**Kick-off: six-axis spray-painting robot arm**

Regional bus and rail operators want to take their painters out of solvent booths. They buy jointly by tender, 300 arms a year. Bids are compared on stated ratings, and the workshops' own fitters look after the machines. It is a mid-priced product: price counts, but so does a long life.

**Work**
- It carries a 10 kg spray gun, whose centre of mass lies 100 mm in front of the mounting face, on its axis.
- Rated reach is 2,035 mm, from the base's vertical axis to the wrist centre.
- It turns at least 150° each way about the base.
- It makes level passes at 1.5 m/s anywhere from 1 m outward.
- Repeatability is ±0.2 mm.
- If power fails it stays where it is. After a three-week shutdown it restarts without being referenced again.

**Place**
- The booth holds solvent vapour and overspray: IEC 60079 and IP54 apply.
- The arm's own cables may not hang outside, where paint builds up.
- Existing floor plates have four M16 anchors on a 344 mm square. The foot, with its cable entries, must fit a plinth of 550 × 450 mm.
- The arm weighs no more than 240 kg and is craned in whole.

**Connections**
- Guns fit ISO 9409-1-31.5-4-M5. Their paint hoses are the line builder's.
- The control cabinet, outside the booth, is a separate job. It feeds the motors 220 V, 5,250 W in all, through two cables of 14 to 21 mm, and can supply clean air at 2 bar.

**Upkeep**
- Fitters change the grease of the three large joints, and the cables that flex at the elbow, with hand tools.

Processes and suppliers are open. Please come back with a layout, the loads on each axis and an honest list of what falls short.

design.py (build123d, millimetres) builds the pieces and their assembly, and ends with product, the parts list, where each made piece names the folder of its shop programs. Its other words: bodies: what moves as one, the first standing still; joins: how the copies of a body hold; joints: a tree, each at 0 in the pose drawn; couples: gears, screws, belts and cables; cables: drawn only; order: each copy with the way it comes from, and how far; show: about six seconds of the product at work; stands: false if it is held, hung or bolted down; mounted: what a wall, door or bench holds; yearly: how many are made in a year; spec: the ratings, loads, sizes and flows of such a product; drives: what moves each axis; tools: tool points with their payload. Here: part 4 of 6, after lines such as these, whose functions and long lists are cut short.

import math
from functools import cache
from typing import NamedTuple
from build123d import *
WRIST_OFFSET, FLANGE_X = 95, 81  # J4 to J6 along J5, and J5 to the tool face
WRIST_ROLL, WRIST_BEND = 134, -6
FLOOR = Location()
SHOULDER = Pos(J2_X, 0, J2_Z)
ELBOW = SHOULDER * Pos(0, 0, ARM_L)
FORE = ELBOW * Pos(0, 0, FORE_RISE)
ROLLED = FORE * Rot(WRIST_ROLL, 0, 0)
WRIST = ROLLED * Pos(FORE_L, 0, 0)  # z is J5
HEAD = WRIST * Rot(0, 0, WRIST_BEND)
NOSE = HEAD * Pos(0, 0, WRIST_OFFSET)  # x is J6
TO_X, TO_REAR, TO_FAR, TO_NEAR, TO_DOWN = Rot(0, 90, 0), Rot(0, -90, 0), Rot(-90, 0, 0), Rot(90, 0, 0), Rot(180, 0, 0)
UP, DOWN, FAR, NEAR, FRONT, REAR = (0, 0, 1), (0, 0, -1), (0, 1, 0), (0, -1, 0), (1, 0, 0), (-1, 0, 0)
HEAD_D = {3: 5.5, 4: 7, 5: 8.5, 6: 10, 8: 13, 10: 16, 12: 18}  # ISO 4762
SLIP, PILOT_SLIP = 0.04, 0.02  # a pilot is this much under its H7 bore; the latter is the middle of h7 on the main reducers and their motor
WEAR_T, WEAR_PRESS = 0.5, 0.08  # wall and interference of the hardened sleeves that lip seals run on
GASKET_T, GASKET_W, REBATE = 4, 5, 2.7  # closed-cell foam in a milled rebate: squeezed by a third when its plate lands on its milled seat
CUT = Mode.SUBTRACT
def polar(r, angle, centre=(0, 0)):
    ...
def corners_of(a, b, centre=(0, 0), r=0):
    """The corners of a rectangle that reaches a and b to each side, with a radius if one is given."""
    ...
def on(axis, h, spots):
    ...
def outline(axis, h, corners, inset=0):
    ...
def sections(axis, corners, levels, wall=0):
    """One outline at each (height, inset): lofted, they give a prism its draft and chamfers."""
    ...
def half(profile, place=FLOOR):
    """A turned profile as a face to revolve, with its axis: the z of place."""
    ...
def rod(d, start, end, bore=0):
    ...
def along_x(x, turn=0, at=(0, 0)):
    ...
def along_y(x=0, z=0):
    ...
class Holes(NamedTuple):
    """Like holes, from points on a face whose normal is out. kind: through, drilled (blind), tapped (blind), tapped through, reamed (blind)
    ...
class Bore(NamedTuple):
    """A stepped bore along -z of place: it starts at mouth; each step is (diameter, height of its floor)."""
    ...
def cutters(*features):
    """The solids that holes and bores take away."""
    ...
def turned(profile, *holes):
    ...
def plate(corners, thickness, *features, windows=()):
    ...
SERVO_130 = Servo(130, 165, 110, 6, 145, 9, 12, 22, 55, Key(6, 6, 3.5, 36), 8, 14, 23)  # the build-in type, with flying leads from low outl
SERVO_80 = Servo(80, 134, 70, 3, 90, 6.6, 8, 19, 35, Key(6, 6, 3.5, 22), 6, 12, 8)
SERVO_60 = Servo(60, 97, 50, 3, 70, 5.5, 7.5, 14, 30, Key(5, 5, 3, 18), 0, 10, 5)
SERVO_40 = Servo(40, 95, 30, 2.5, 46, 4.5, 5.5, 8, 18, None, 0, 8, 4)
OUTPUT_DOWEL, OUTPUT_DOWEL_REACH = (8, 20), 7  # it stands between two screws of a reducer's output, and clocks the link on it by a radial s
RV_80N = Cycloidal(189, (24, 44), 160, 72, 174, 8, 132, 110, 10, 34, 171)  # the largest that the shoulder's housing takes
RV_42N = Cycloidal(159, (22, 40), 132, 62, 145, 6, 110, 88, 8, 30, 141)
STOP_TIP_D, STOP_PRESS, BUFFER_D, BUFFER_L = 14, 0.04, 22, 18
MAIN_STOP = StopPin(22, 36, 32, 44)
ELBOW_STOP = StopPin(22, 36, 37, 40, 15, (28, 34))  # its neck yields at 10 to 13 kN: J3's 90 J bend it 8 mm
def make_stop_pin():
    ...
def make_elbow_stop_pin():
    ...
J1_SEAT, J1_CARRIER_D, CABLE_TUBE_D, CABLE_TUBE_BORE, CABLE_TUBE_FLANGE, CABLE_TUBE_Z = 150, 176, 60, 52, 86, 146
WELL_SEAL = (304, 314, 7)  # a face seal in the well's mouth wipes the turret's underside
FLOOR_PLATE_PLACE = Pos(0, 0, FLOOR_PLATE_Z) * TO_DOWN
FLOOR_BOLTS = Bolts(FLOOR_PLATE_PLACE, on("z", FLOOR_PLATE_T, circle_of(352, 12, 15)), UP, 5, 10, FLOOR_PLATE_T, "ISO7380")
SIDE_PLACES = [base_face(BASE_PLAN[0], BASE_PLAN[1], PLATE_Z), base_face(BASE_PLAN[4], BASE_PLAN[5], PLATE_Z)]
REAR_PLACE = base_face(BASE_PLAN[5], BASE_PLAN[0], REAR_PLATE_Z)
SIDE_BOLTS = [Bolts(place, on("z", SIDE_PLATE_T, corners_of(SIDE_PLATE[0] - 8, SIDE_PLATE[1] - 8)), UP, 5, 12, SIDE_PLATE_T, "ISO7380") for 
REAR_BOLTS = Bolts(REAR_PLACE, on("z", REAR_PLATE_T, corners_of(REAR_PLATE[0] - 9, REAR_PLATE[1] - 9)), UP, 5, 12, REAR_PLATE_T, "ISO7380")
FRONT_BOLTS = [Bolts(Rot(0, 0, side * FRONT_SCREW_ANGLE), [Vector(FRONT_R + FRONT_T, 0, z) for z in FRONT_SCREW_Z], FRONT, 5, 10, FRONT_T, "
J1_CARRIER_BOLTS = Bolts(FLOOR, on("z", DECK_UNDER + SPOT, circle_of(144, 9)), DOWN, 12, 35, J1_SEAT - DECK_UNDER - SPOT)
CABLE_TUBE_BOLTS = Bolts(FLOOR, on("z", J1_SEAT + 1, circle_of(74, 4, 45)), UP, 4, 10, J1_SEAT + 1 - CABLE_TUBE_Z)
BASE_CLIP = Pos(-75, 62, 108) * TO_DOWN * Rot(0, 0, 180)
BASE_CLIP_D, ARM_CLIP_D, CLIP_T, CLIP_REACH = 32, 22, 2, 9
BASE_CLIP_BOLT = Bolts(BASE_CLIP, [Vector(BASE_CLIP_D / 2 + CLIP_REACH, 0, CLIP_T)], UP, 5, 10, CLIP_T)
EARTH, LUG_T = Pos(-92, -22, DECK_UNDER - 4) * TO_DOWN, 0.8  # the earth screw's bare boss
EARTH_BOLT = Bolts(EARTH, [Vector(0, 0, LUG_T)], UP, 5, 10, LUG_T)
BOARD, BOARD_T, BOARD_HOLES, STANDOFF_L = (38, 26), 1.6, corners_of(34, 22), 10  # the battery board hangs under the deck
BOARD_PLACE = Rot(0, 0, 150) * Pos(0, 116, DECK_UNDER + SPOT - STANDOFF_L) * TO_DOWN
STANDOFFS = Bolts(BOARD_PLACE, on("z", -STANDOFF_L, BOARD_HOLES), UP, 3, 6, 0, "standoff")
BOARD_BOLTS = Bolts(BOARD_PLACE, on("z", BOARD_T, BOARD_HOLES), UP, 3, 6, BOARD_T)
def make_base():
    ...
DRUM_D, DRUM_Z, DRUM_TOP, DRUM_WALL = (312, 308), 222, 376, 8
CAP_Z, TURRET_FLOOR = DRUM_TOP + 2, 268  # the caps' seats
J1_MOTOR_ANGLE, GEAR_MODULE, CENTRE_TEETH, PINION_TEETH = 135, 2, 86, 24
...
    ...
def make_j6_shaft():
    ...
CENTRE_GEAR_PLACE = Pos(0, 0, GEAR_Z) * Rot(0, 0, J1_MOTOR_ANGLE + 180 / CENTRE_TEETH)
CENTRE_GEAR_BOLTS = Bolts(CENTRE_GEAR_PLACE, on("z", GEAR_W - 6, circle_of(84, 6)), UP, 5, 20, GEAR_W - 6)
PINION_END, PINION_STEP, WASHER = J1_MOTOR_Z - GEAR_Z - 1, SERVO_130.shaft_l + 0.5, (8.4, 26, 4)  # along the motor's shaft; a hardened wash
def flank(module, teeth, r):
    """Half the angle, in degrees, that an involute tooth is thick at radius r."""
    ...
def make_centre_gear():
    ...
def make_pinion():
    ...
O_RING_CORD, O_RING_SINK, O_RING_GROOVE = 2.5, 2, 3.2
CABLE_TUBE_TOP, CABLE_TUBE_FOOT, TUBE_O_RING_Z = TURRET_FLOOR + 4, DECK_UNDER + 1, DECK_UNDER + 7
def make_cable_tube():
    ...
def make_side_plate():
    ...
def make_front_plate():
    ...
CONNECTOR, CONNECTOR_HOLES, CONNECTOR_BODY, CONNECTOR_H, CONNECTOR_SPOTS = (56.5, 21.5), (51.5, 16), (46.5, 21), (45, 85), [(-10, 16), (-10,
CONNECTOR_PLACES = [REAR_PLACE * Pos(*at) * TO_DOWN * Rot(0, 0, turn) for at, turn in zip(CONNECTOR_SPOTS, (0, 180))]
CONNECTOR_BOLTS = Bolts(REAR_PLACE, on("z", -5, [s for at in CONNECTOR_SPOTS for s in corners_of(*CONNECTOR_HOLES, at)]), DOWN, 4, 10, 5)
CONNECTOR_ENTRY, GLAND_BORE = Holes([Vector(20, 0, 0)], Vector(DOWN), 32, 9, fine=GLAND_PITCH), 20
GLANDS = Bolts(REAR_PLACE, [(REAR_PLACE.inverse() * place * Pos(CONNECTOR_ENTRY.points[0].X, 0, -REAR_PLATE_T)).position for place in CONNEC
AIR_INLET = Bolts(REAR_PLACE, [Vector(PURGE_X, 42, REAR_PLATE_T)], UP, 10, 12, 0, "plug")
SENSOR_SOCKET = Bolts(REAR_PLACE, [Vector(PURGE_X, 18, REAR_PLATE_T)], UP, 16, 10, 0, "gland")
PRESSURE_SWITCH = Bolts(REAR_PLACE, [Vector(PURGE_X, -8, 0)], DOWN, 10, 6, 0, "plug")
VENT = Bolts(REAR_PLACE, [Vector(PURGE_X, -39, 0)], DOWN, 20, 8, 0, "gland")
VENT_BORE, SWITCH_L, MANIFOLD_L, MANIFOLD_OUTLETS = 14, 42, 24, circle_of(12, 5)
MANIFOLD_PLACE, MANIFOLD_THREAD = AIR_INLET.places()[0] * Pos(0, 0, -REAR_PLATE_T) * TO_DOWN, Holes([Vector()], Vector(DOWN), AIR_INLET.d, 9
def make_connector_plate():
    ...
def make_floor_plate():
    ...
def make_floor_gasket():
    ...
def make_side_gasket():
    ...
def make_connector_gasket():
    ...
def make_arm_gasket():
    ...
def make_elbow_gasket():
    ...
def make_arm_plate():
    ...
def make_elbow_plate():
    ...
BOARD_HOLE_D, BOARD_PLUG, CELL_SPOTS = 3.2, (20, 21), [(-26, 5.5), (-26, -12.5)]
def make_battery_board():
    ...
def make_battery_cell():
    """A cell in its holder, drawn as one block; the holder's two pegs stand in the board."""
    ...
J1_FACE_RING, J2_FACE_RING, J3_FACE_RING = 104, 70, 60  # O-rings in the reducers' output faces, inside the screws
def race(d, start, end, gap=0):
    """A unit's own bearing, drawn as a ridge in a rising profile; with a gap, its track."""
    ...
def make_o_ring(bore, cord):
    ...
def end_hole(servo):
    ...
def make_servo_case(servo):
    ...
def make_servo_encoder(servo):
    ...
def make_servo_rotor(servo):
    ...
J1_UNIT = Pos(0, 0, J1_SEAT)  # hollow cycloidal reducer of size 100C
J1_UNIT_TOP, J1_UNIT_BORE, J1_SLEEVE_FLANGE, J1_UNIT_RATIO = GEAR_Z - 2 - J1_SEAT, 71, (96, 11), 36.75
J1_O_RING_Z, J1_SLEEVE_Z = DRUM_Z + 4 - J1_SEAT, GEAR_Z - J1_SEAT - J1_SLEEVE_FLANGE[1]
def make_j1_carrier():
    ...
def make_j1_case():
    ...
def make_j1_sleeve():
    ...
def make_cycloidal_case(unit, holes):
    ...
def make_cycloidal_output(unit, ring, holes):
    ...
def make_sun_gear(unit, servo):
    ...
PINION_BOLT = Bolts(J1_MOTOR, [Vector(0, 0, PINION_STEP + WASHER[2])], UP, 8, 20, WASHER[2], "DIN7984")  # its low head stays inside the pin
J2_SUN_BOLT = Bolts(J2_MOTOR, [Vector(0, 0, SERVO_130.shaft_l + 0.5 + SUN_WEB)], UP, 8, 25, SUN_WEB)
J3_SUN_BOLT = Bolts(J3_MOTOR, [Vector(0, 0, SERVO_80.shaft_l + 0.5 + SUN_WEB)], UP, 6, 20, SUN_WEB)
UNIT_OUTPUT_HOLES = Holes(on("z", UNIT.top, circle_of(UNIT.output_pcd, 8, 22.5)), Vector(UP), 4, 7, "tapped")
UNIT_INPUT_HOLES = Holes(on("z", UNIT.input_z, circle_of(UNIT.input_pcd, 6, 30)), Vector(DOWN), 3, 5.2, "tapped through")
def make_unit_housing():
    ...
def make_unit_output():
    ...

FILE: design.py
@cache
def make_unit_input():
    d, end = UNIT.input - SLIP, -UNIT.depth - 0.1
    return turned([(UNIT.bore, UNIT.input_z), (d, UNIT.input_z, 0.4), (d, end), (UNIT.shaft, end), *race(UNIT.shaft, -18, -8), (UNIT.shaft, UNIT.top + 1, 0.5), (UNIT.bore, UNIT.top + 1)], UNIT_INPUT_HOLES)


def make_circular_spline(gear, holes):
    low, high = gear.spline_z
    return turned([(gear.cup_d + 0.2, low), (gear.spline_d - PILOT_SLIP, low, 0.4), (gear.spline_d - PILOT_SLIP, high, 0.4), (gear.cup_d + 0.2, high)], holes)


def make_flexspline(gear, *holes):
    rim, (boss, thick), floor, inside = gear.spline_z[0] + 0.2, gear.boss, gear.floor, gear.cup_d - 1.2
    return turned([(inside, rim), (gear.cup_d, rim), (gear.cup_d, floor - 1, 1.5), (boss, floor - 1), (boss, floor), (gear.bore, floor), (gear.bore, floor - thick), (boss, floor - thick), (boss, floor - 1.6), (inside, floor - 1.6, 1.2)], *holes)


def make_j5_wave_generator():
    with BuildPart() as generator:
        revolve(**half(rod(J5_SET.cup_d - 1.4, WAVE_MITRE.back, J5_SET.spline_z[1], WAVE_MITRE.bore)))
        extrude(outline("z", 0, TUBE_KEY.hub_way(WAVE_MITRE.bore)), WAVE_HUB_TOP, dir=UP, mode=CUT)
    return generator.part


def set_hole(outside, bore, z, d):
    """The thread for a set screw, in from the +x side of a hub."""
    return Holes([Vector(outside / 2, 0, z)], Vector(FRONT), d, (outside - bore) / 2 + 1, "tapped through")


def set_screw_at(place, tip, z, length):
    return place * Pos(tip + length, 0, z) * TO_X


WAVE_HOLE = set_hole(WAVE_HUB[0], WAVE_BORE, WAVE_X + 2.2, 3)


def make_wave_generator():
    return turned([(WAVE_BORE, WAVE_X), (WAVE_HUB[0], WAVE_X), (WAVE_HUB[0], SPLINE_X + 0.3), (J6_SET.cup_d - 1.4, SPLINE_X + 0.3), (J6_SET.cup_d - 1.4, SPLINE_END), (WAVE_BORE, SPLINE_END)], WAVE_HOLE)


MITRE_HOLE = set_hole(J6_MITRE.hub, J6_MITRE.bore, MITRE_SCREW_Z, 3)


@cache
def make_mitre_gear(gear):
    """Straight teeth, each the involute of the back cone drawn in toward the apex."""
    pitch, lean = gear.module * gear.teeth / 2, math.sqrt(0.5)
    cone = pitch / lean
    toe = 1 - gear.face / cone

    def on_back(height, across=0):
        return Vector(pitch + height * lean, across, pitch - height * lean)

    side = [polar(r, flank(gear.module, gear.teeth / lean, r)) for r in (cone + gear.module * h for h in (-1.5, -0.6, 0, 0.5, 1))]
    heel = [on_back(u - cone, v) for u, v in side] + [on_back(u - cone, -v) for u, v in side[::-1]]
    root, back = on_back(-1.25 * gear.module), on_back(-2.6 * gear.module)
    front = [(gear.bore, gear.front), (gear.hub, gear.front), (gear.hub, toe * root.Z)] if gear.front > toe * root.Z + 1 else [(gear.bore, toe * root.Z)]
    nose = [(gear.hub, gear.back, 0.5)] if gear is not J6_MITRE else [(gear.hub, gear.back - 0.7), (9.5, gear.back - 0.7), (9.5, gear.back)]
    tooth = Solid.make_loft([Wire.make_polygon([p * f for p in heel]) for f in (toe + 0.002, 0.998)], ruled=True)
    with BuildPart() as piece:
        revolve(**half([*front, (2 * toe * root.X, toe * root.Z), (2 * root.X, root.Z), (2 * back.X, back.Z), (gear.hub, back.Z), *nose, (gear.bore, gear.back)]))
        with PolarLocations(0, gear.teeth):
            add(tooth)
        if gear is not J6_MITRE:
            extrude(outline("z", 0, TUBE_KEY.hub_way(gear.bore)), gear.back, dir=UP, mode=CUT)
        else:
            add(cutters(MITRE_HOLE), mode=CUT)
    return piece.part


BELT_LAND, BELT_BACK, BELT_TOOTH = 0.38, 0.8, ((-0.9, 0), (-0.45, 1.1), (0.45, 1.1), (0.9, 0))
MOTOR_PULLEY_HUB, J4_PULLEY_HUB, J5_PULLEY_HUB, J6_PULLEY_HUB = 28, 52, 32, 17
MOTOR_PULLEY_HOLE, J4_PULLEY_HOLE = set_hole(MOTOR_PULLEY_HUB, SERVO_60.shaft, WIDE.screw_z, 4), set_hole(J4_PULLEY_HUB, J4_BEARING[0], WIDE.screw_z, 4)
J5_PULLEY_HOLE, J6_PULLEY_HOLE = set_hole(J5_PULLEY_HUB, J5_TUBE_D, WIDE.screw_z, 4), set_hole(J6_PULLEY_HUB, SHAFT_D, NARROW.screw_z, 4)


def pitch_radius(teeth):
    return teeth * BELT_PITCH / (2 * math.pi)


def pulley(stage, teeth, hub, *holes, bore, key=None):
    """A pulley with a groove on +x; hub and bore are profiles. The shaft's has two flanges; the motor's has none, and slides into the belt."""
    r = pitch_radius(teeth) - BELT_LAND
    rim = [(*polar(r - 1.15 * deep, 360 * k / teeth + math.degrees(1.15 * along / r)), -stage.face / 2) for k in range(teeth) for along, deep in BELT_TOOTH]
    with BuildPart() as piece:
        extrude(Face(Wire.make_polygon(rim)), stage.face, dir=UP)
        for side in (-1, 1) if teeth == stage.pulleys[0] else ():
            revolve(**half(rod(2 * r + 4.5, side * stage.face / 2, side * (stage.face / 2 + stage.rim))))
        revolve(**half(hub))
        revolve(**half(bore), mode=CUT)
        if key:
            extrude(outline("z", 0, key), 30, dir=UP, both=True, mode=CUT)
        add(cutters(*holes), mode=CUT)
    return piece.part


@cache
def make_motor_pulley():
    return pulley(WIDE, WIDE.pulleys[1], rod(MOTOR_PULLEY_HUB, WIDE.hub_end, 0), MOTOR_PULLEY_HOLE, bore=rod(SERVO_60.shaft, -30, 30), key=SERVO_60.key.hub_way(SERVO_60.shaft))


def make_j4_pulley():
    end, step = J4_BELT_X - FRONT_PLATE_X, WIDE.hub_end
    hub = [(0, end), (44, end), (44, step + 0.7), (48, step + 0.7), (48, step + 1.4), (J4_PULLEY_HUB, step + 1.4), (J4_PULLEY_HUB, 0), (0, 0)]
    return pulley(WIDE, WIDE.pulleys[0], hub, J4_PULLEY_HOLE, bore=rod(J4_BEARING[0], -30, 30))


def make_j5_pulley():
    return pulley(WIDE, WIDE.pulleys[0], rod(J5_PULLEY_HUB, WIDE.hub_end, 0), J5_PULLEY_HOLE, bore=rod(J5_TUBE_D, -30, 30))


def make_j6_pulley(teeth):
    return pulley(NARROW, teeth, rod(J6_PULLEY_HUB, NARROW.hub_end, -NARROW.face / 2), J6_PULLEY_HOLE, bore=rod(SHAFT_D, -30, 30))


@cache
def make_belt(stage):
    big, small = (pitch_radius(teeth) for teeth in stage.pulleys)
    wrap = math.pi / 2 + math.asin((big - small) / stage.centres)
    run, length = stage.centres * math.sin(wrap), BELT_PITCH * stage.teeth

    def at(s, h):
        """The point that lies s along the loop from behind the shaft's pulley, and h outside the pitch line."""
        if s < 0 or s > length / 2:
            p = at(-s if s < 0 else length - s, h)
            return Vector(p.X, -p.Y, p.Z)
        straight, beyond = min(max(s - big * wrap, 0), run), max(s - big * wrap - run, 0)
        turn = min(s / big, wrap) + beyond / small
        x, r = stage.centres * straight / run, big + (small - big) * straight / run + h
        return Vector(x - r * math.cos(turn), r * math.sin(turn), -stage.width / 2)

    a, b = big * wrap, big * wrap + run
    back = [at(s, BELT_BACK) for s in (-a, 0, a, b, length / 2, -b)]
    outside = Wire([Edge.make_three_point_arc(*back[:3]), Edge.make_line(*back[2:4]), Edge.make_three_point_arc(*back[3:]), Edge.make_line(back[5], back[0])])
    inside = Wire.make_polygon([at(k * BELT_PITCH + along, -BELT_LAND - deep) for k in range(stage.teeth) for along, deep in BELT_TOOTH])
    with BuildPart() as belt:
        extrude(Face(outside, [inside]), stage.width, dir=UP)
    return belt.part


@cache
def make_bearing_ring(size, outer):
    """One ring of a rolling bearing; the rolling elements are drawn as a ridge on the inner ring."""
    bore, outside, width = size
    middle, ridge, gap = (bore + outside) / 2, min((outside - bore) / 4, width / 2), 0.1
    track = lambda d, off: [(d, 0), (d, width / 2 - ridge / 2 - off), (middle + ridge + 2 * off, width / 2 - ridge / 4 - off), (middle + ridge + 2 * off, width / 2 + ridge / 4 + off), (d, width / 2 + ridge / 2 + off), (d, width)]
    return turned(track(middle + ridge / 2, gap) + [(outside, width, 0.2), (outside, 0, 0.2)] if outer else track(middle - ridge / 2, 0) + [(bore, width, 0.2), (bore, 0, 0.2)])


def make_shaft_seal(size):
    d, outside, width = size
    return turned([(d + 3, 0), (outside, 0, 0.5), (outside, width, 0.5), (outside - 4, width), (outside - 4, 2.5), (d + 5, 2.5), (d + 5, width - 0.5), (d + 3, width - 0.5), (d, 0.7 * width)])


@cache
def make_sleeve(bore, outside, length):
    return turned(rod(outside, 0, length, bore))


def make_slim_seal(size):
    """Its closed back is z = 0; the lip and the open side face the grease."""
    d, outside, width = size
    return turned([(d + 2, 0), (outside, 0, 0.3), (outside, width, 0.3), (outside - 2.5, width), (outside - 2.5, 1.5), (d + 3, 1.5), (d + 3, width - 0.3), (d + 1.5, width - 0.3), (d, 0.7 * width)])


def make_well_seal():
    bore, outside, height = WELL_SEAL
    return turned([(bore, 0), (outside, 0, 0.5), (outside, height - 3), (bore + 4, height - 3), (bore + 6, height), (bore + 4, height), (bore, height - 3)])


def make_wear_sleeve(seal, length):
    d, bore = seal[0], seal[0] - 2 * WEAR_T - WEAR_PRESS
    return turned([(bore, 0), (d, 0), (d, length - 0.6), (d - 0.4, length), (bore, length)])


@cache
def make_tube_guard():
    return turned([(CABLE_TUBE_BORE - 4, -8), (CABLE_TUBE_BORE, -8, 0.5), (CABLE_TUBE_BORE, 0), (CABLE_TUBE_D - 2, 0), (CABLE_TUBE_D - 2, 4, 1), (CABLE_TUBE_BORE - 4, 4, 2.5)])


@cache
def make_bush(size, outside):
    _, d, width = size
    return turned([(d - 1, -1), (outside, -1, 0.6), (outside, width + 1, 0.6), (d - 1, width + 1), (d - 1, width), (d, width), (d, 0), (d - 1, 0)])


def make_snap_ring(bore, outside, thickness):
    with BuildPart() as ring:
        revolve(**half(rod(outside, 0, thickness, bore)), revolution_arc=340)
    return ring.part


def make_shaft_ring(ring):
    return make_snap_ring(ring.groove, round(ring.shaft) + 2, ring.thickness)


@cache
def make_circlip(clip):
    with BuildPart() as ring:
        with BuildSketch():
            with Locations((-0.6, 0)):
                Circle(clip.groove / 2 + 2)
            with Locations(*((clip.groove / 2 + 1.5, side * 2.6) for side in (-1, 1))):
                Circle(2.1)
                Circle(0.9, mode=CUT)
            Circle(clip.groove / 2, mode=CUT)
            with Locations((clip.groove / 2, 0)):
                Rectangle(10, 1.4, mode=CUT)
        extrude(amount=clip.thickness)
    return ring.part


@cache
def make_key():
    with BuildPart() as key:
        extrude(outline("x", -TUBE_KEY.sunk, TUBE_KEY.slot(0)), TUBE_KEY.height, dir=FRONT)
    return key.part


@cache
def make_dowel(d, length):
    return turned(pin_profile(d, 0, length))


def socketed(profile, across, depth):
    with BuildPart() as piece:
        revolve(**half(profile))
        with BuildSketch(Plane.XY.offset(profile[-1][1])):
            RegularPolygon(across / 2, 6, major_radius=False)
        extrude(amount=-depth, mode=CUT)
    return piece.part


HEX_KEY = {3: 2.5, 4: 3, 5: 4, 6: 5, 8: 6, 10: 8, 12: 10}


@cache
def make_screw(head, d, length):
    shank = [(0, -length), (d, -length, 0.12 * d), (d, 0)]
    if head == "plug":
        return socketed(shank + [(14, 0), (14, 3, 0.5), (0, 3)], 5, 5)
    if head == "gland":
        return socketed(shank + [(26, 0), (26, 9, 2), (0, 9)], 10, 7)
    if head == "DIN7984":
        return socketed(shank + [(HEAD_D[d], 0), (HEAD_D[d], 5, 0.5), (0, 5)], 5, 3.8)
    if head == "ISO7380":
        return socketed(shank + [(1.9 * d, 0), (1.9 * d, 0.08 * d), (1.5 * d, 0.36 * d), (0.8 * d, 0.55 * d), (0, 0.55 * d)], 0.6 * d, 0.35 * d)
    return socketed(shank + [(HEAD_D[d], 0), (HEAD_D[d], d, 0.1 * d), (0, d)], HEX_KEY[d], 0.55 * d)


@cache
def make_set_screw(d, length):
    return socketed([(0, -length), (d, -length, 0.12 * d), (d, 0), (0, 0)], d / 2, 0.4 * length)


@cache
def make_standoff():
    with BuildPart() as standoff:
        with BuildSketch():
            RegularPolygon(2.75, 6, major_radius=False)
        extrude(amount=STANDOFF_L)
        revolve(**half(rod(STANDOFFS.d, -STANDOFFS.length, 0)))
        revolve(**half(rod(STANDOFFS.d, STANDOFF_L - 6, STANDOFF_L)), mode=CUT)
    return standoff.part


def make_eye_bolt(bolt):
    d = bolt.d
    with BuildPart() as eye:
        revolve(**half([(0, -bolt.length), (d, -bolt.length, 1), (d, 0), (2.5 * d, 0), (2.5 * d, 0.3 * d), (1.6 * d, 0.9 * d), (0, 0.9 * d)]))
        with Locations((0, 0, 2.3 * d)):
            Torus(1.75 * d, d / 2, rotation=(90, 0, 0))
    return eye.part


def make_coupler():
    """Surface housing with its foot, and both motors' plugs latched in."""
    (a, b), (reach, thick) = COUPLER, COUPLER_FOOT
    with BuildPart() as coupler:
        add(plate(corners_of(a - 4, reach, (0, -b), 4), thick, COUPLER_BOLTS.clear(COUPLER_PLACE)))
        extrude(outline("y", -b, corners_of(a, COUPLER_H / 2, (0, COUPLER_H / 2), 3)), b, dir=FAR)
        for side in (-1, 1):
            extrude(outline("y", 0, corners_of(a / 2 - 1, COUPLER_H / 2 - 2, (side * a / 2, COUPLER_H / 2), 3)), b, dir=FAR)
    return coupler.part


def make_elbow_coupler():
    """Panel socket with two ears, and the trunk's plug latched in from the arm's side."""
    (inner, outer), (a, b, thick) = ELBOW_COUPLER_Z, ELBOW_COUPLER_EARS
    with BuildPart() as coupler:
        add(plate(corners_of(a, b, r=3), thick, ELBOW_COUPLER_BOLTS.clear(ELBOW_COUPLER_PLACE)))
        extrude(outline("z", -4, corners_of(*ELBOW_COUPLER, r=3)), outer + 4, dir=UP)
        extrude(outline("z", inner, corners_of(*ELBOW_COUPLER, r=3), 1), -inner, dir=UP)
    return coupler.part


@cache
def make_p_clip(d):
    screw = d / 2 + CLIP_REACH
    with BuildPart() as clip:
        revolve(**half(rod(d + 2 * CLIP_T, -6, 6, d), along_y(0, d / 2 + CLIP_T + 0.2)))
        extrude(outline("z", 0, [(-2, -5.5), (screw + 6, -5.5, 5), (screw + 6, 5.5, 5), (-2, 5.5)]), CLIP_T, dir=UP)
        revolve(**half(rod(5.3, 0, CLIP_T), Pos(screw, 0)), mode=CUT)
    return clip.part


@cache
def make_connector():
    """Surface housing with a threaded entry in its floor, and the harness's plug latched on."""
    housing, top = CONNECTOR_H
    with BuildPart() as connector:
        add(plate(corners_of(*CONNECTOR, r=4), 5, Holes(on("z", 5, corners_of(*CONNECTOR_HOLES)), Vector(UP), 4.5, 5)))
        extrude(outline("z", 5, corners_of(*CONNECTOR_BODY, r=5)), housing - 5, dir=UP)
        loft(sections("z", corners_of(*CONNECTOR_BODY, r=5), [(housing, 1), (top, 3)]), ruled=True)
        extrude(outline("z", housing - 12, corners_of(CONNECTOR_BODY[0] + 4, 8, r=2)), 22, dir=UP)  # a latch at each end
        add(cutters(CONNECTOR_ENTRY), mode=CUT)
    return connector.part


def fitting(port, across, height, *bores):
    """A round body with a hexagon at its foot and a threaded stud below."""
    with BuildPart() as body:
        revolve(**half([(0, -port.length), (port.d, -port.length, 0.6), (port.d, 0), (across - 1, 0), (across - 1, height, 1), (0, height)]))
        with BuildSketch():
            RegularPolygon(across / 2, 6, major_radius=False)
        extrude(amount=6)
        add(cutters(*bores), mode=CUT)
    return body.part


@cache
def make_gland():
    return fitting(GLANDS, 36, 31, Bore(FLOOR, 31, [(GLAND_BORE, -GLANDS.length)], 0))


def make_air_inlet():
    return fitting(AIR_INLET, 14, 20, Bore(FLOOR, 20, [(8.2, 4), (6, -AIR_INLET.length)], 0))


def make_vent():
    return fitting(VENT, 24, SWITCH_L, Bore(FLOOR, SWITCH_L, [(VENT_BORE, -VENT.length)], 0))


def make_pressure_switch():
    """Its diaphragm has the base's air on one side and, through the stud, the booth's on the other."""
    return fitting(PRESSURE_SWITCH, 22, SWITCH_L, Bore(FLOOR, SWITCH_L, [(4, 20)], 0), Bore(TO_DOWN, PRESSURE_SWITCH.length, [(4, -16)], 0))


def make_sensor_socket():
    return fitting(SENSOR_SOCKET, 18, 15, Bore(FLOOR, 15, [(12, 7)]))


def make_manifold():
    return turned([(0, 0), (21, 0, 0.5), (21, MANIFOLD_L, 1), (0, MANIFOLD_L)], MANIFOLD_THREAD, Bore(FLOOR, 14, [(15, MANIFOLD_THREAD.depth)], 0), Holes(on("z", MANIFOLD_L, MANIFOLD_OUTLETS), Vector(UP), 2.5, MANIFOLD_L - 14))


LUG_BARREL_D, LUG_L = 4.5, 17


def make_earth_lug():
    with BuildPart() as lug:
        revolve(**half(rod(9.5, 0, LUG_T, 5.3)))
        extrude(outline("z", 0, [(-11, -2), (-4, -2), (-4, 2), (-11, 2)]), LUG_T, dir=UP)
        revolve(**half(rod(LUG_BARREL_D, -LUG_L, -9), along_x(0, 0, (0, LUG_BARREL_D / 2 + 0.1))))
    return lug.part


# ---------------------------------------------------------------- assembly
J4_OUTPUT, J4_INPUT = ROLLED * along_x(J4_SEAT), OUTER_TUBE * Pos(0, 0, J4_SEAT)
J5_INPUT, J5_PULLEY = WRIST * Rot(0, 0, 180 / WAVE_MITRE.teeth), INNER_TUBE * Pos(0, 0, J5_BELT_X) * TO_DOWN
TUBE_GEAR, CROSS_SHAFT, INPUT_SHAFT = WRIST * TO_REAR, WRIST * Rot(0, 0, 180 / J6_MITRE.teeth), NOSE * Rot(-WRIST_BEND, 0, 0) * TO_X
CROSS_GEAR = CROSS_SHAFT * Pos(0, 0, WRIST_OFFSET) * TO_DOWN
J6_PULLEYS = [J6_ROTOR * Pos(0, 0, J6_BELT_REACH), INNER_TUBE * Pos(0, 0, J6_BELT_X) * TO_DOWN]
TUBE_BEARINGS = [ON_J4 * Pos(0, 0, TUBE_BEARING_X), *(OUTER_TUBE * Pos(0, 0, x) for x in (J4_TUBE_X[0], J4_TUBE_X[1] - J4_SOCKET[1]))]
END_BEARINGS = [INNER_TUBE * Pos(0, 0, x) for x in (J5_TUBE_X[0], J5_TUBE_X[1] - END_BEARING[2])]
MOTOR_PULLEYS = [belt * Pos(WIDE.centres, 0, 0) for belt in (J4_BELT, J5_BELT)]
SHAFT_BEARINGS = [*(INNER_TUBE * Pos(0, 0, x) for x in STEADY_X), *(HEAD * Pos(0, 0, z) for z in (QUILL_END, QUILL_TOP - SHAFT_BEARING[2])), *(ON_J6 * Pos(0, 0, x) for x in INPUT_BEARING_X)]
SMALL_MITRES = [TUBE_GEAR, CROSS_SHAFT, CROSS_GEAR, INPUT_SHAFT]
SMALL_SET_SCREWS = [*(set_screw_at(place, SHAFT_D / 2 - FLAT_DEPTH, MITRE_SCREW_Z, 4) for place in SMALL_MITRES), set_screw_at(INPUT_SHAFT, WAVE_BORE / 2 - FLAT_DEPTH, WAVE_HOLE.points[0].Z, 4)]
SET_SCREWS = [*(set_screw_at(place, SERVO_60.key.top(SERVO_60.shaft), WIDE.screw_z, 5) for place in MOTOR_PULLEYS), set_screw_at(J4_BELT, J4_BEARING[0] / 2 - FLAT_DEPTH, WIDE.screw_z, 5),
              set_screw_at(J5_PULLEY, J5_TUBE_D / 2 - FLAT_DEPTH, WIDE.screw_z, 5), *(set_screw_at(place, SHAFT_D / 2 - FLAT_DEPTH, NARROW.screw_z, 5) for place in J6_PULLEYS)]
DRIVE_PINS = [OUTER_TUBE * Rot(0, 0, turn) * Pos(DRIVE_PIN_R, 0, DRIVE_PIN_X) * TO_X for turn in (0, 180)]
STOPS = [J1_STOP.places()[0], J2_STOP.places()[0], SHOULDER * J3_STOP.places()[0]]
IN_REBATE, IN_FACE = Pos(0, 0, -REBATE), Pos(0, 0, O_RING_SINK - O_RING_CORD / 2)
O_RINGS = {  # bore and cord
    **{name: (pilot - 2 * O_RING_SINK, O_RING_CORD) for name, pilot in (("J1 O-ring", J1_CASE_D), ("J2 O-ring", RV_80N.body), ("J3 O-ring", RV_42N.body), ("Motor O-ring", SERVO_130.pilot), ("Tube O-ring", CABLE_TUBE_D))},
    "J1 face O-ring": (J1_FACE_RING, O_RING_CORD), "J2 face O-ring": (J2_FACE_RING, O_RING_CORD), "J3 face O-ring": (J3_FACE_RING, O_RING_CORD), "J3 motor O-ring": (SERVO_80.pilot, J3_MOTOR_CORD),
}


def screws(*joints):
    return [place * make_screw(*bolts.size) for bolts in joints for place in bolts.places()]

if __name__ == "__main__":
    assembly = Compound(children=[
        FLOOR * make_base(),  # Base-1
        *[place * make_side_plate() for place in SIDE_PLACES],  # Side plate
        FLOOR * make_front_plate(),  # Front plate-1
        REAR_PLACE * make_connector_plate(),  # Connector plate-1
        FLOOR_PLATE_PLACE * make_floor_plate(),  # Floor plate-1
        FLOOR_PLATE_PLACE * IN_REBATE * make_floor_gasket(),  # Floor gasket-1
        *[place * IN_REBATE * make_side_gasket() for place in SIDE_PLACES],  # Side gasket
        REAR_PLACE * IN_REBATE * make_connector_gasket(),  # Connector gasket-1
        *[place * IN_REBATE * make_arm_gasket() for place in ARM_PLATE_PLACES],  # Arm gasket
        *[place * make_elbow_gasket() for place in (ELBOW_PLATE_PLACE * IN_REBATE, FAR_PLATE_PLACE * Pos(0, 0, ELBOW_PLATE_T + REBATE - GASKET_T))],  # Elbow gasket
        BOARD_PLACE * make_battery_board(),  # Battery board-1
        *[BOARD_PLACE * Pos(*at, BOARD_T) * make_battery_cell() for at in CELL_SPOTS],  # Battery cell
        FLOOR * make_cable_tube(),  # Cable tube-1
        CENTRE_GEAR_PLACE * make_centre_gear(),  # Centre gear-1
        J1_MOTOR * make_pinion(),  # Pinion-1
        FLOOR * make_turret(),  # Turret-1
        FLOOR * make_cable_cover(),  # Cable cover-1
        EYE_POST.places()[0] * make_eye_post(),  # Eye post-1
        FLOOR * make_motor_cap(),  # Motor cap-1
        SHOULDER * make_shoulder_cap(),  # Shoulder cap-1
        SHOULDER * make_upper_arm(),  # Upper arm-1
        CLAMP_RING_PLACE * make_clamp_ring(),  # Clamp ring-1
        *[place * make_arm_plate() for place in ARM_PLATE_PLACES],  # Arm plate
        ELBOW * make_elbow_cap(),  # Elbow cap-1
        ELBOW * make_elbow_duct(),  # Elbow duct-1
        FORE * make_forearm(),  # Forearm-1
        *[place * make_elbow_plate() for place in (ELBOW_PLATE_PLACE, FAR_PLATE_PLACE)],  # Elbow plate
        FORE * make_rear_cap(),  # Rear cap-1
        MOTOR_PLATE_PLACE * make_motor_plate(),  # Motor plate-1
        *[place * make_drive_post() for place in POST_PLACES],  # Drive post
        *[place * make_motor_slide() for place in SLIDE_PLACES],  # Motor slide
        J6_SLIDE_PLACE * make_j6_slide(),  # J6 slide-1
        BEARING_PLATE_PLACE * make_bearing_plate(),  # Bearing plate-1
        GUARD_PLACE * make_belt_guard(),  # Belt guard-1
        MOTOR_PLATE_PLACE * make_slot_bush(),  # Slot bush-1
        OUTER_TUBE * make_j4_tube(),  # J4 tube-1
        OUTER_TUBE * make_j4_hub(),  # J4 hub-1
        INNER_TUBE * make_j5_tube(),  # J5 tube-1
        INNER_TUBE * make_j6_shaft(),  # J6 shaft-1
        FORE * make_collar(),  # Collar-1
        ON_J4 * make_neck(),  # Neck-1
        WRIST * make_wrist_housing(),  # Wrist housing-1
        ON_J4 * make_end_cap(),  # End cap-1
        LID_PLACE * make_wrist_lid(),  # Wrist lid-1
        WRIST * make_bearing_retainer(),  # Bearing retainer-1
        HEAD * make_spindle(),  # Spindle-1
        HEAD * make_quill(),  # Quill-1
        J5_INPUT * make_wave_hub(),  # Wave hub-1
        CROSS_SHAFT * make_cross_shaft(),  # Cross shaft-1
        HEAD * make_wrist_head(),  # Wrist head-1
        HATCH_PLACE * make_hatch(),  # Hatch-1
        INPUT_SHAFT * make_input_shaft(),  # Input shaft-1
        ON_J6 * make_input_carrier(),  # Input carrier-1
        ON_J6 * make_nose(),  # Nose-1
        CUP_WASHER_PLACE * make_cup_washer(),  # Cup washer-1
        ON_J6 * make_tool_flange(),  # Tool flange-1
        J1_UNIT * make_j1_carrier(),  # J1 reducer carrier-1
        J1_UNIT * make_j1_case(),  # J1 reducer case-1
        CENTRE_GEAR_PLACE * make_j1_sleeve(),  # J1 reducer sleeve-1
        J2_DRIVE * make_cycloidal_case(RV_80N, J2_CASE_BOLTS.clear(J2_DRIVE)),  # J2 reducer case-1
        J2_DRIVE * make_cycloidal_output(RV_80N, J2_FACE_RING, J2_OUTPUT_BOLTS.tapped(J2_DRIVE)),  # J2 reducer output-1
        J2_MOTOR * make_sun_gear(RV_80N, SERVO_130),  # J2 reducer sun gear-1
        J3_DRIVE * make_cycloidal_case(RV_42N, J3_CASE_BOLTS.clear(J3_DRIVE)),  # J3 reducer case-1
        J3_DRIVE * make_cycloidal_output(RV_42N, J3_FACE_RING, J3_OUTPUT_BOLTS.tapped(J3_DRIVE)),  # J3 reducer output-1
        J3_MOTOR * make_sun_gear(RV_42N, SERVO_80),  # J3 reducer sun gear-1
        J4_UNIT * make_unit_housing(),  # Strain wave housing-1
        J4_OUTPUT * make_unit_output(),  # Strain wave output-1
        J4_INPUT * make_unit_input(),  # Strain wave input-1
        WRIST * make_circular_spline(J5_SET, J5_SPLINE_BOLTS.clear(WRIST)),  # J5 circular spline-1
        HEAD * make_flexspline(J5_SET, J5_CUP_BOLTS.clear(HEAD), CUP_PIN_HOLES),  # J5 flexspline-1
        J5_INPUT * make_j5_wave_generator(),  # J5 wave generator-1
        ON_J6 * make_circular_spline(J6_SET, CARRIER_BOLTS.clear(ON_J6)),  # Circular spline-1
        ON_J6 * make_flexspline(J6_SET, CUP_BOLTS.clear(ON_J6)),  # Flexspline-1
        INPUT_SHAFT * make_wave_generator(),  # Wave generator-1
        *[place * make_servo_case(SERVO_130) for place in (J1_MOTOR, J2_MOTOR)],  # Main motor
        *[place * make_servo_rotor(SERVO_130) for place in (J1_MOTOR, J2_MOTOR)],  # Main motor rotor
        *[place * make_servo_encoder(SERVO_130) for place in (J1_MOTOR, J2_MOTOR)],  # Main motor encoder
        J3_MOTOR * make_servo_case(SERVO_80),  # J3 motor-1
        J3_MOTOR * make_servo_rotor(SERVO_80),  # J3 motor rotor-1
        J3_MOTOR * make_servo_encoder(SERVO_80),  # J3 motor encoder-1
        *[place * make_servo_case(SERVO_60) for place in (J4_MOTOR, J5_MOTOR)],  # Wrist motor
        *[place * make_servo_rotor(SERVO_60) for place in (J4_ROTOR, J5_ROTOR)],  # Wrist motor rotor
        *[place * make_servo_encoder(SERVO_60) for place in (J4_MOTOR, J5_MOTOR)],  # Wrist motor encoder
        J6_MOTOR * make_servo_case(SERVO_40),  # J6 motor-1
        J6_ROTOR * make_servo_rotor(SERVO_40),  # J6 motor rotor-1
        J6_MOTOR * make_servo_encoder(SERVO_40),  # J6 motor encoder-1
        *[place * make_motor_pulley() for place in MOTOR_PULLEYS],  # Motor pulley
        J4_BELT * make_j4_pulley(),  # J4 pulley-1
        J5_PULLEY * make_j5_pulley(),  # J5 pulley-1
        J6_PULLEYS[0] * make_j6_pulley(NARROW.pulleys[1]),  # J6 motor pulley-1
        J6_PULLEYS[1] * make_j6_pulley(NARROW.pulleys[0]),  # J6 pulley-1
        *[place * make_belt(WIDE) for place in (J4_BELT, J5_BELT)],  # Belt
        J6_BELT * make_belt(NARROW),  # J6 belt-1
        INNER_TUBE * Pos(0, 0, SLEEVE_X) * make_sleeve(SHAFT_D + 0.1, SPACER_D, SLEEVE_L),  # Shaft sleeve-1
        *[INNER_TUBE * Pos(0, 0, x) * make_sleeve(SHAFT_D + 0.1, SPACER_D, SPACER_L) for x in SPACER_X],  # Shaft spacer
        TUBE_GEAR * make_mitre_gear(J5_MITRE),  # J5 mitre gear-1
        J5_INPUT * make_mitre_gear(WAVE_MITRE),  # Wave mitre gear-1
        *[place * make_mitre_gear(J6_MITRE) for place in SMALL_MITRES],  # J6 mitre gear
        OUTER_TUBE * Pos(0, 0, FRONT_PLATE_X) * make_bearing_ring(J4_BEARING, True),  # J4 tube bearing outer-1
        OUTER_TUBE * Pos(0, 0, FRONT_PLATE_X) * make_bearing_ring(J4_BEARING, False),  # J4 tube bearing inner-1
        *[place * make_bearing_ring(TUBE_BEARING, True) for place in TUBE_BEARINGS],  # J5 tube bearing outer
        *[place * make_bearing_ring(TUBE_BEARING, False) for place in TUBE_BEARINGS],  # J5 tube bearing inner
        OUTER_TUBE * Pos(0, 0, MIDDLE_BEARING_X) * make_bearing_ring(MIDDLE_BEARING, True),  # Middle bearing outer-1
        OUTER_TUBE * Pos(0, 0, MIDDLE_BEARING_X) * make_bearing_ring(MIDDLE_BEARING, False),  # Middle bearing inner-1
        OUTER_TUBE * Pos(0, 0, MIDDLE_BEARING_X) * make_bush(MIDDLE_BEARING, J4_TUBE_BORE),  # Middle bush-1
        *[place * make_bearing_ring(END_BEARING, True) for place in END_BEARINGS],  # End bearing outer
        *[place * make_bearing_ring(END_BEARING, False) for place in END_BEARINGS],  # End bearing inner
        *[HEAD * Pos(0, 0, z) * make_bearing_ring(HUB_BEARING, True) for z in HUB_BEARING_Z],  # Hub bearing outer
        *[HEAD * Pos(0, 0, z) * make_bearing_ring(HUB_BEARING, False) for z in HUB_BEARING_Z],  # Hub bearing inner
        WRIST * Pos(0, 0, J5_BEARING_Z) * make_bearing_ring(J5_BEARING, True),  # J5 bearing outer-1
        WRIST * Pos(0, 0, J5_BEARING_Z) * make_bearing_ring(J5_BEARING, False),  # J5 bearing inner-1
        ON_J6 * Pos(0, 0, J6_BEARING_X) * make_bearing_ring(J6_BEARING, True),  # J6 bearing outer-1
        ON_J6 * Pos(0, 0, J6_BEARING_X) * make_bearing_ring(J6_BEARING, False),  # J6 bearing inner-1
        *[place * make_bearing_ring(SHAFT_BEARING, True) for place in SHAFT_BEARINGS],  # Shaft bearing outer
        *[place * make_bearing_ring(SHAFT_BEARING, False) for place in SHAFT_BEARINGS],  # Shaft bearing inner
        *[INNER_TUBE * Pos(0, 0, x) * make_bush(SHAFT_BEARING, J5_TUBE_BORE) for x in STEADY_X],  # Bush
        Pos(0, 0, GEAR_ROOF + J1_SEAL[2]) * TO_DOWN * make_shaft_seal(J1_SEAL),  # J1 seal-1
        SHOULDER * Pos(0, HUB_NEAR, 0) * TO_FAR * make_shaft_seal(J2_SEAL),  # J2 seal-1
        ELBOW * Pos(0, BOSS_Y[1], 0) * TO_NEAR * make_shaft_seal(J3_SEAL),  # J3 seal-1
        FORE * along_x(COLLAR_END) * TO_DOWN * make_shaft_seal(J4_SEAL),  # J4 seal-1
        WRIST * Pos(0, 0, RETAINER_END) * TO_DOWN * make_slim_seal(J5_SEAL),  # J5 seal-1
        ON_J6 * Pos(0, 0, NOSE_END) * TO_DOWN * make_slim_seal(J6_SEAL),  # J6 seal-1
        Pos(0, 0, DRUM_Z - WELL_SEAL[2]) * make_well_seal(),  # Well seal-1
        SHOULDER * Pos(0, DISC_Y[1] + 1, 0) * TO_FAR * make_wear_sleeve(J2_SEAL, J2_SPIGOT_END - DISC_Y[1] - 2),  # J2 wear sleeve-1
        ELBOW * Pos(0, DUCT_Y[0] - 1, 0) * TO_NEAR * make_wear_sleeve(J3_SEAL, DUCT_Y[0] - J3_SPIGOT_END - 2),  # J3 wear sleeve-1
        ON_J4 * Pos(0, 0, NECK_STEP) * TO_DOWN * make_wear_sleeve(J4_SEAL, J4_TRACK_L),  # J4 wear sleeve-1
        *[place * make_tube_guard() for place in (Pos(0, 0, CABLE_TUBE_TOP), Pos(0, 0, CABLE_TUBE_FOOT) * TO_DOWN)],  # Tube guard
        J1_UNIT * Pos(0, 0, J1_O_RING_Z) * make_o_ring(*O_RINGS["J1 O-ring"]),  # J1 O-ring-1
        J2_DRIVE * Pos(0, 0, RV_80N.flange_z[1] + 6) * make_o_ring(*O_RINGS["J2 O-ring"]),  # J2 O-ring-1
        J3_DRIVE * Pos(0, 0, RV_42N.flange_z[1] + 6) * make_o_ring(*O_RINGS["J3 O-ring"]),  # J3 O-ring-1
        *[place * Pos(0, 0, SERVO_130.pilot_h / 2) * make_o_ring(*O_RINGS["Motor O-ring"]) for place in (J1_MOTOR, J2_MOTOR)],  # Motor O-ring
        Pos(0, 0, TUBE_O_RING_Z) * make_o_ring(*O_RINGS["Tube O-ring"]),  # Tube O-ring-1
        J1_UNIT * IN_FACE * make_o_ring(*O_RINGS["J1 face O-ring"]),  # J1 face O-ring-1
        J2_DRIVE * IN_FACE * make_o_ring(*O_RINGS["J2 face O-ring"]),  # J2 face O-ring-1
        J3_DRIVE * IN_FACE * make_o_ring(*O_RINGS["J3 face O-ring"]),  # J3 face O-ring-1
        J3_MOTOR * Pos(0, 0, J3_MOTOR_CORD / 2) * make_o_ring(*O_RINGS["J3 motor O-ring"]),  # J3 motor O-ring-1
        *[place * make_key() for place in (INNER_TUBE * Pos(J5_TUBE_D / 2, 0, J5_TUBE_KEY), J5_INPUT * Pos(WAVE_MITRE.bore / 2, 0, MITRE_KEY_Z))],  # Key
        *[place * make_circlip(CLIP_20) for place in (ON_J4 * Pos(0, 0, TUBE_BEARING_X) * TO_DOWN, *(INNER_TUBE * Pos(0, 0, x) for x in J5_TUBE_CLIPS[::-2]))],  # Circlip 20
        HEAD * Pos(0, 0, HUB_BEARING_Z[0]) * TO_DOWN * make_shaft_ring(RING_15),  # Shaft ring 15-1
        J5_INPUT * Pos(0, 0, WAVE_MITRE.front) * TO_DOWN * make_shaft_ring(RING_25),  # Shaft ring 25-1
        HEAD * Pos(0, 0, J5_BEARING_Z) * TO_DOWN * make_shaft_ring(RING_60),  # Shaft ring 60-1
        WRIST * Pos(0, 0, J5_BEARING_TOP) * make_snap_ring(*J5_SNAP_RING),  # J5 snap ring-1
        ON_J6 * Pos(0, 0, J6_BEARING_X) * TO_DOWN * make_circlip(CLIP_25),  # Circlip 25-1
        ON_J6 * Pos(0, 0, J6_BEARING_END) * make_sleeve(*SNAP_RING),  # Snap ring-1
        TUBE_GEAR * Pos(0, 0, J5_MITRE.back) * make_sleeve(J5_TUBE_D + 0.1, 26, BEARING_REACH - J5_MITRE.back),  # Shim-1
        J1_MOTOR * Pos(0, 0, PINION_STEP) * make_sleeve(*WASHER),  # Pinion washer-1
        *[place * make_stop_pin() for place in STOPS[:2]],  # Stop pin
        STOPS[2] * make_elbow_stop_pin(),  # Elbow stop pin-1
        *[place * Pos(0, 0, pin.reach) * make_sleeve(STOP_TIP_D - 0.4, BUFFER_D, BUFFER_L) for place, pin in zip(STOPS, (MAIN_STOP, MAIN_STOP, ELBOW_STOP))],  # Buffer
        *[place * make_dowel(*DRIVE_PIN) for place in DRIVE_PINS],  # Drive pin
        OUTER_TUBE * Pos(0, 0, J4_TUBE_X[1] - 1 - PIN_SLEEVE[2]) * make_sleeve(*PIN_SLEEVE),  # Pin sleeve-1
        *[drive * Pos(unit.output_pcd / 2, 0, -OUTPUT_DOWEL_REACH) * make_dowel(*OUTPUT_DOWEL) for drive, unit in ((J2_DRIVE, RV_80N), (J3_DRIVE, RV_42N))],  # Output dowel
        *[HEAD * Pos(*at, CUP_DOWEL_Z) * make_dowel(*CUP_DOWEL) for at in CUP_DOWELS],  # Cup dowel
        *[FORE * along_x(FORE_END - DOWEL[1] / 2, 0, at) * make_dowel(*DOWEL) for at in COLLAR_DOWELS],  # Collar dowel
        *[FORE * along_x(FORE_REAR - DOWEL[1] / 2, 0, at) * make_dowel(*DOWEL) for at in DRIVE_DOWELS],  # Drive dowel
        *[ELBOW * along_y(*at) * Pos(0, 0, DUCT_FOOT_Y - DOWEL[1] / 2) * make_dowel(*DOWEL) for at in DUCT_DOWELS],  # Duct dowel
        *[Pos(*at, CAP_Z - COVER_DOWEL_DEPTH) * make_dowel(*COVER_DOWEL) for at in COVER_DOWELS],  # Cover dowel
        *[place * make_set_screw(3, 4) for place in SMALL_SET_SCREWS],  # Set screw M3
        *[place * make_set_screw(4, 5) for place in SET_SCREWS],  # Set screw M4
        *[place * make_standoff() for place in STANDOFFS.places()],  # Standoff
        *[place * make_connector() for place in CONNECTOR_PLACES],  # Connector
        *[place * make_gland() for place in GLANDS.places()],  # Cable gland
        AIR_INLET.places()[0] * make_air_inlet(),  # Air inlet-1
        VENT.places()[0] * make_vent(),  # Vent-1
        MANIFOLD_PLACE * make_manifold(),  # Air manifold-1
        PRESSURE_SWITCH.places()[0] * make_pressure_switch(),  # Pressure switch-1
        SENSOR_SOCKET.places()[0] * make_sensor_socket(),  # Sensor socket-1
        COUPLER_PLACE * make_coupler(),  # Lead connector-1
        ELBOW_COUPLER_PLACE * make_elbow_coupler(),  # Elbow connector-1
        FORE * along_x(PIPE_X[0], 0, PIPE_SPOT) * make_sleeve(*PIPE, PIPE_X[1] - PIPE_X[0]),  # Purge pipe-1
        EARTH * make_earth_lug(),  # Earth lug-1
        EYE_BOLT.places()[0] * Rot(0, 0, EYE_TURN) * make_eye_bolt(EYE_BOLT),  # Eye bolt-1
        Pos(*EYE_SPOT, CAP_Z + EYE_POST_L) * make_sleeve(*EYE_WASHER),  # Eye washer-1
        *[place * Rot(0, 0, J1_MOTOR_ANGLE - 90) * make_eye_bolt(FAR_EYES) for place in FAR_EYES.places()],  # Far eye bolt

        *[place * make_p_clip(BASE_CLIP_D) for place in (BASE_CLIP, TURRET_CLIP)],  # Large P-clip
        *[place * make_p_clip(ARM_CLIP_D) for place in (FORE_CLIP, *ARM_CLIPS)],  # P-clip
        *screws(J1_PLUG, J1_PORTS, J2_PLUG, HUB_PLUG, J3_PLUG, WRIST_PLUG),  # Grease plug
        *screws(TEST_PORT),  # Test plug
        *screws(*SIDE_BOLTS, REAR_BOLTS),  # Base plate screw
        *screws(*FRONT_BOLTS, FLOOR_BOLTS),  # Sheet plate screw
        *screws(EARTH_BOLT),  # Earth screw
        *screws(CONNECTOR_BOLTS, COUPLER_BOLTS),  # Connector screw
        *screws(BOARD_BOLTS),  # Board screw
        *screws(ELBOW_COUPLER_BOLTS),  # Elbow connector screw
        *screws(BASE_CLIP_BOLT, TURRET_CLIP_BOLT, *ARM_CLIP_BOLTS, FORE_CLIP_BOLT),  # Clip screw
        *screws(CABLE_TUBE_BOLTS),  # Cable tube screw
        *screws(J1_CARRIER_BOLTS),  # J1 carrier screw
        *screws(J1_CASE_BOLTS),  # J1 case screw
        *screws(CENTRE_GEAR_BOLTS),  # Centre gear screw
        *screws(J1_MOTOR_BOLTS, J2_MOTOR_BOLTS),  # Main motor screw
        *screws(PINION_BOLT),  # Pinion screw
        *screws(NEAR_CAP_BOLTS, TALL_CAP_BOLTS, SHOULDER_CAP_BOLTS),  # Turret cover screw
        *screws(J2_CASE_BOLTS),  # J2 case screw
        *screws(J2_OUTPUT_BOLTS),  # J2 output screw
        *screws(J2_SUN_BOLT),  # J2 sun screw
        *screws(J3_CASE_BOLTS),  # J3 case screw
        *screws(J3_OUTPUT_BOLTS),  # J3 output screw
        *screws(J3_MOTOR_BOLTS, J3_SUN_BOLT),  # J3 motor screw
        *screws(*ARM_PLATE_BOLTS, ELBOW_PLATE_BOLTS, FAR_PLATE_BOLTS),  # Plate screw
        *screws(ELBOW_CAP_BOLTS, REAR_CAP_BOLTS),  # Elbow cover screw
        *screws(DUCT_BOLTS),  # Duct screw
        *screws(DRIVE_BOLTS),  # Drive screw
        *screws(*POST_BOLTS),  # Post screw
        *screws(J4_SLIDE_BOLTS, J5_SLIDE_BOLTS, J6_SLIDE_BOLTS),  # Slide screw
        *screws(J4_MOTOR_BOLTS, J5_MOTOR_BOLTS),  # Wrist motor screw
        *screws(J6_MOTOR_BOLTS),  # J6 motor screw
        *screws(J4_UNIT_BOLTS),  # Strain wave screw
        *screws(J5_SPLINE_BOLTS),  # J5 spline screw
        *screws(J5_CUP_BOLTS),  # J5 cup screw
        *screws(J4_HUB_BOLTS),  # J4 hub screw
        *screws(COLLAR_BOLTS),  # Collar screw
        *screws(NECK_BOLTS),  # Neck screw
        *screws(HOUSING_BOLTS),  # Housing screw
        *screws(RETAINER_BOLTS),  # Retainer screw
        *screws(END_CAP_BOLTS, LID_BOLTS),  # Lid screw
        *screws(SPINDLE_BOLTS),  # Spindle screw
        *screws(HATCH_BOLTS),  # Hatch screw
        *screws(NOSE_BOLTS),  # Nose screw
        *screws(CARRIER_BOLTS),  # Spline screw
        *screws(CUP_BOLTS),  # Cup screw
    ])


# ---------------------------------------------------------------- pieces
ORANGE = "#ff5220 paint"
SCREWS = {
    "Grease plug": [J1_PLUG, J1_PORTS, J2_PLUG, HUB_PLUG, J3_PLUG, WRIST_PLUG], "Base plate screw": [*SIDE_BOLTS, REAR_BOLTS], "Sheet plate screw": [*FRONT_BOLTS, FLOOR_BOLTS], "Earth screw": [EARTH_BOLT], "Connector screw": [CONNECTOR_BOLTS, COUPLER_BOLTS], "Board screw": [BOARD_BOLTS],
    "Clip screw": [BASE_CLIP_BOLT, TURRET_CLIP_BOLT, *ARM_CLIP_BOLTS, FORE_CLIP_BOLT], "Cable tube screw": [CABLE_TUBE_BOLTS], "J1 carrier screw": [J1_CARRIER_BOLTS], "J1 case screw": [J1_CASE_BOLTS], "Centre gear screw": [CENTRE_GEAR_BOLTS],
    "Main motor screw": [J1_MOTOR_BOLTS, J2_MOTOR_BOLTS], "Pinion screw": [PINION_BOLT], "Turret cover screw": [NEAR_CAP_BOLTS, TALL_CAP_BOLTS, SHOULDER_CAP_BOLTS],
    "J2 case screw": [J2_CASE_BOLTS], "J2 output screw": [J2_OUTPUT_BOLTS], "J2 sun screw": [J2_SUN_BOLT], "J3 case screw": [J3_CASE_BOLTS], "J3 output screw": [J3_OUTPUT_BOLTS], "J3 motor screw": [J3_MOTOR_BOLTS, J3_SUN_BOLT],
    "Plate screw": [*ARM_PLATE_BOLTS, ELBOW_PLATE_BOLTS, FAR_PLATE_BOLTS], "Elbow cover screw": [ELBOW_CAP_BOLTS, REAR_CAP_BOLTS], "Duct screw": [DUCT_BOLTS], "Elbow connector screw": [ELBOW_COUPLER_BOLTS], "Drive screw": [DRIVE_BOLTS], "Post screw": POST_BOLTS,
    "Slide screw": [J4_SLIDE_BOLTS, J5_SLIDE_BOLTS, J6_SLIDE_BOLTS],
    "Wrist motor screw": [J4_MOTOR_BOLTS, J5_MOTOR_BOLTS], "J6 motor screw": [J6_MOTOR_BOLTS], "Strain wave screw": [J4_UNIT_BOLTS], "J5 spline screw": [J5_SPLINE_BOLTS], "J5 cup screw": [J5_CUP_BOLTS],
    "J4 hub screw": [J4_HUB_BOLTS], "Collar screw": [COLLAR_BOLTS], "Neck screw": [NECK_BOLTS], "Housing screw": [HOUSING_BOLTS], "Retainer screw": [RETAINER_BOLTS], "Lid screw": [END_CAP_BOLTS, LID_BOLTS], "Spindle screw": [SPINDLE_BOLTS],
    "Hatch screw": [HATCH_BOLTS], "Nose screw": [NOSE_BOLTS], "Spline screw": [CARRIER_BOLTS], "Cup screw": [CUP_BOLTS],
}
PAINTED_SCREWS = ["Base plate screw", "Sheet plate screw", "Turret cover screw", "Plate screw", "Elbow cover screw", "Duct screw", "Collar screw", "Lid screw", "Hatch screw", "Nose screw"]
STRONG_SCREWS = ["J2 output screw", "J5 cup screw", "Cup screw"]  # class 12.9, tightened by torque wrench on degreased faces; the rest are 8.8


def made(material, finish, *names):
    return {name: {"folder": name.lower().replace(" ", "_"), "material": material, "finish": finish} for name in names}


def bought(name, grams, material="steel", finish="bright steel", *holes, **more):
    threads = [thread for pattern in holes for thread in pattern.threads()]
    return {"bought": name, "grams": grams, "material": material, "finish": finish, **({"threads": threads} if threads else {}), **more}


def stud(d, length, pitch):
    return {"male": True, "d": d, "pitch": pitch, "from": [0, 0, 0], "to": [0, 0, -length]}


def motor(name, servo, rating, grams, in_grease=False):
    label = f"AC servo motor {rating}, frame {servo.frame}, with {'FKM shaft seal, ' * in_grease}24 V brake and 17-bit multi-turn encoder"
    return {name: bought(label, grams[0], "aluminium and steel", "black paint"), f"{name} rotor": bought(label, grams[1], "steel", "bright steel", *([end_hole(servo)] if servo.end_thread else [])),
            f"{name} encoder": bought(label, grams[2], "PBT-GF30", "dark grey plastic")}


def bearing(name, label, outer, inner):
    return {f"{name} outer": bought(label, outer, "bearing steel", "ground steel"), f"{name} inner": bought(label, inner, "bearing steel", "ground steel")}


J1_REDUCER = "cycloidal reducer 100C, hollow, 36.75 to 1, 980 N m, with main bearings"
J2_REDUCER = "cycloidal reducer 80N, 171 to 1, 784 N m (1960 at peak), with main bearings and sun gear"
J3_REDUCER = "cycloidal reducer 42N, 141 to 1, 412 N m, with main bearings and sun gear"
HOLLOW_UNIT = "strain wave gear unit, hollow shaft 21, size 20, 50 to 1, 25 N m"
CUP_SET = "strain wave gear set, cup type, size 14, 80 to 1, 7.8 N m, cup drilled for six M4"
J5_CUP_SET = "strain wave gear set, cup type, size 20, 50 to 1, 25 N m, cup with two pin holes, wave generator bored 25 with keyway"
PIECES = {
    **made("cast iron", ORANGE, "Base"),
    **made("ductile iron", ORANGE, "Turret"),
    **made("aluminium A356", ORANGE, "Cable cover", "Motor cap", "Shoulder cap", "Upper arm", "Elbow cap", "Elbow duct", "Forearm", "Rear cap", "Wrist head"),  # heat treated to T6 before machining
    **made("aluminium 6061-T6", ORANGE, "Side plate", "Collar", "Neck", "Wrist housing", "End cap", "Wrist lid", "Bearing retainer", "Hatch"),
    **made("aluminium 6061-T6", "aluminium", "Motor plate", "Drive post", "Bearing plate", "J4 tube", "J4 hub", "Input carrier"),
    **made("aluminium 5052-H32", ORANGE, "Arm plate", "Elbow plate"),
    **made("steel DC01", ORANGE, "Front plate", "Connector plate", "Floor plate"),
    **made("foam", "black rubber", "Floor gasket", "Side gasket", "Connector gasket", "Arm gasket", "Elbow gasket"),  # soft closed-cell NBR (30 kPa) with a self-adhesive back
    **made("steel C45", "bright steel", "Cup washer"),
    **made("mild steel S235", "zinc steel", "Motor slide", "J6 slide"),
    **made("steel C45", "bright steel", "Cable tube", "Spindle", "Quill", "Wave hub", "Input shaft"),
    **made("alloy steel 42CrMo4", "blackened steel", "Stop pin", "Elbow stop pin"),  # quenched and tempered as sold, so that they bend and don't snap
    **made("alloy steel 42CrMo4", ORANGE, "Eye post"),
    **made("steel C45", ORANGE, "Nose"),
    **made("steel C45", "blackened steel", "Tool flange"),
    **made("hardened shaft steel", "ground steel", "J5 tube", "J6 shaft", "Cross shaft"),
    **made("case-hardening steel 16MnCr5", "bright steel", "Centre gear", "Pinion"),  # only the bores are ground; the teeth are lapped as a pair
    **made("FR4", "green plastic", "Battery board"),
    **made("steel C45", "bright steel", "Clamp ring"),
    **made("aluminium 5052-H32", "aluminium", "Belt guard"),
    "J1 reducer carrier": bought(J1_REDUCER, 11500, "alloy steel", "grey steel", J1_CARRIER_BOLTS.tapped(J1_UNIT)),
    "J1 reducer case": bought(J1_REDUCER, 7000, "ductile iron", "grey steel"),
    "J1 reducer sleeve": bought(J1_REDUCER, 1000, "alloy steel", "bright steel", CENTRE_GEAR_BOLTS.tapped(CENTRE_GEAR_PLACE, J1_SLEEVE_FLANGE[1])),
    "J2 reducer case": bought(J2_REDUCER, 3700, "ductile iron", "grey steel"),
    "J2 reducer output": bought(J2_REDUCER, 5800, "alloy steel", "bright steel", J2_OUTPUT_BOLTS.tapped(J2_DRIVE)),
    "J2 reducer sun gear": bought(J2_REDUCER, 280, "alloy steel"),
    "J3 reducer case": bought(J3_REDUCER, 2400, "ductile iron", "grey steel"),
    "J3 reducer output": bought(J3_REDUCER, 3700, "alloy steel", "bright steel", J3_OUTPUT_BOLTS.tapped(J3_DRIVE)),
    "J3 reducer sun gear": bought(J3_REDUCER, 170, "alloy steel"),
    "Strain wave housing": bought(HOLLOW_UNIT, 938, "alloy steel", "grey steel"),
    "Strain wave output": bought(HOLLOW_UNIT, 276, "bearing steel", "bright steel", UNIT_OUTPUT_HOLES),
    "Strain wave input": bought(HOLLOW_UNIT, 120, "alloy steel", "bright steel", UNIT_INPUT_HOLES),
    "J5 circular spline": bought(J5_CUP_SET, 90, "cast iron", "grey steel"),
    "J5 flexspline": bought(J5_CUP_SET, 42, "alloy steel"),
    "J5 wave generator": bought(J5_CUP_SET, 80, "bearing steel"),
    "Circular spline": bought(CUP_SET, 45, "cast iron", "grey steel"),
    "Flexspline": bought(CUP_SET, 18, "alloy steel"),
    "Wave generator": bought(CUP_SET, 27, "bearing steel", "bright steel", WAVE_HOLE),
    **motor("Main motor", SERVO_130, "2 kW, 6.4 N m, 3000 rpm (5000 at most), 220 V 10 A", (6200, 1600, 300), in_grease=True),
    **motor("J3 motor", SERVO_80, "750 W, 2.4 N m, 3000 rpm (5000 at most), 220 V 4.4 A", (2500, 600, 150), in_grease=True),
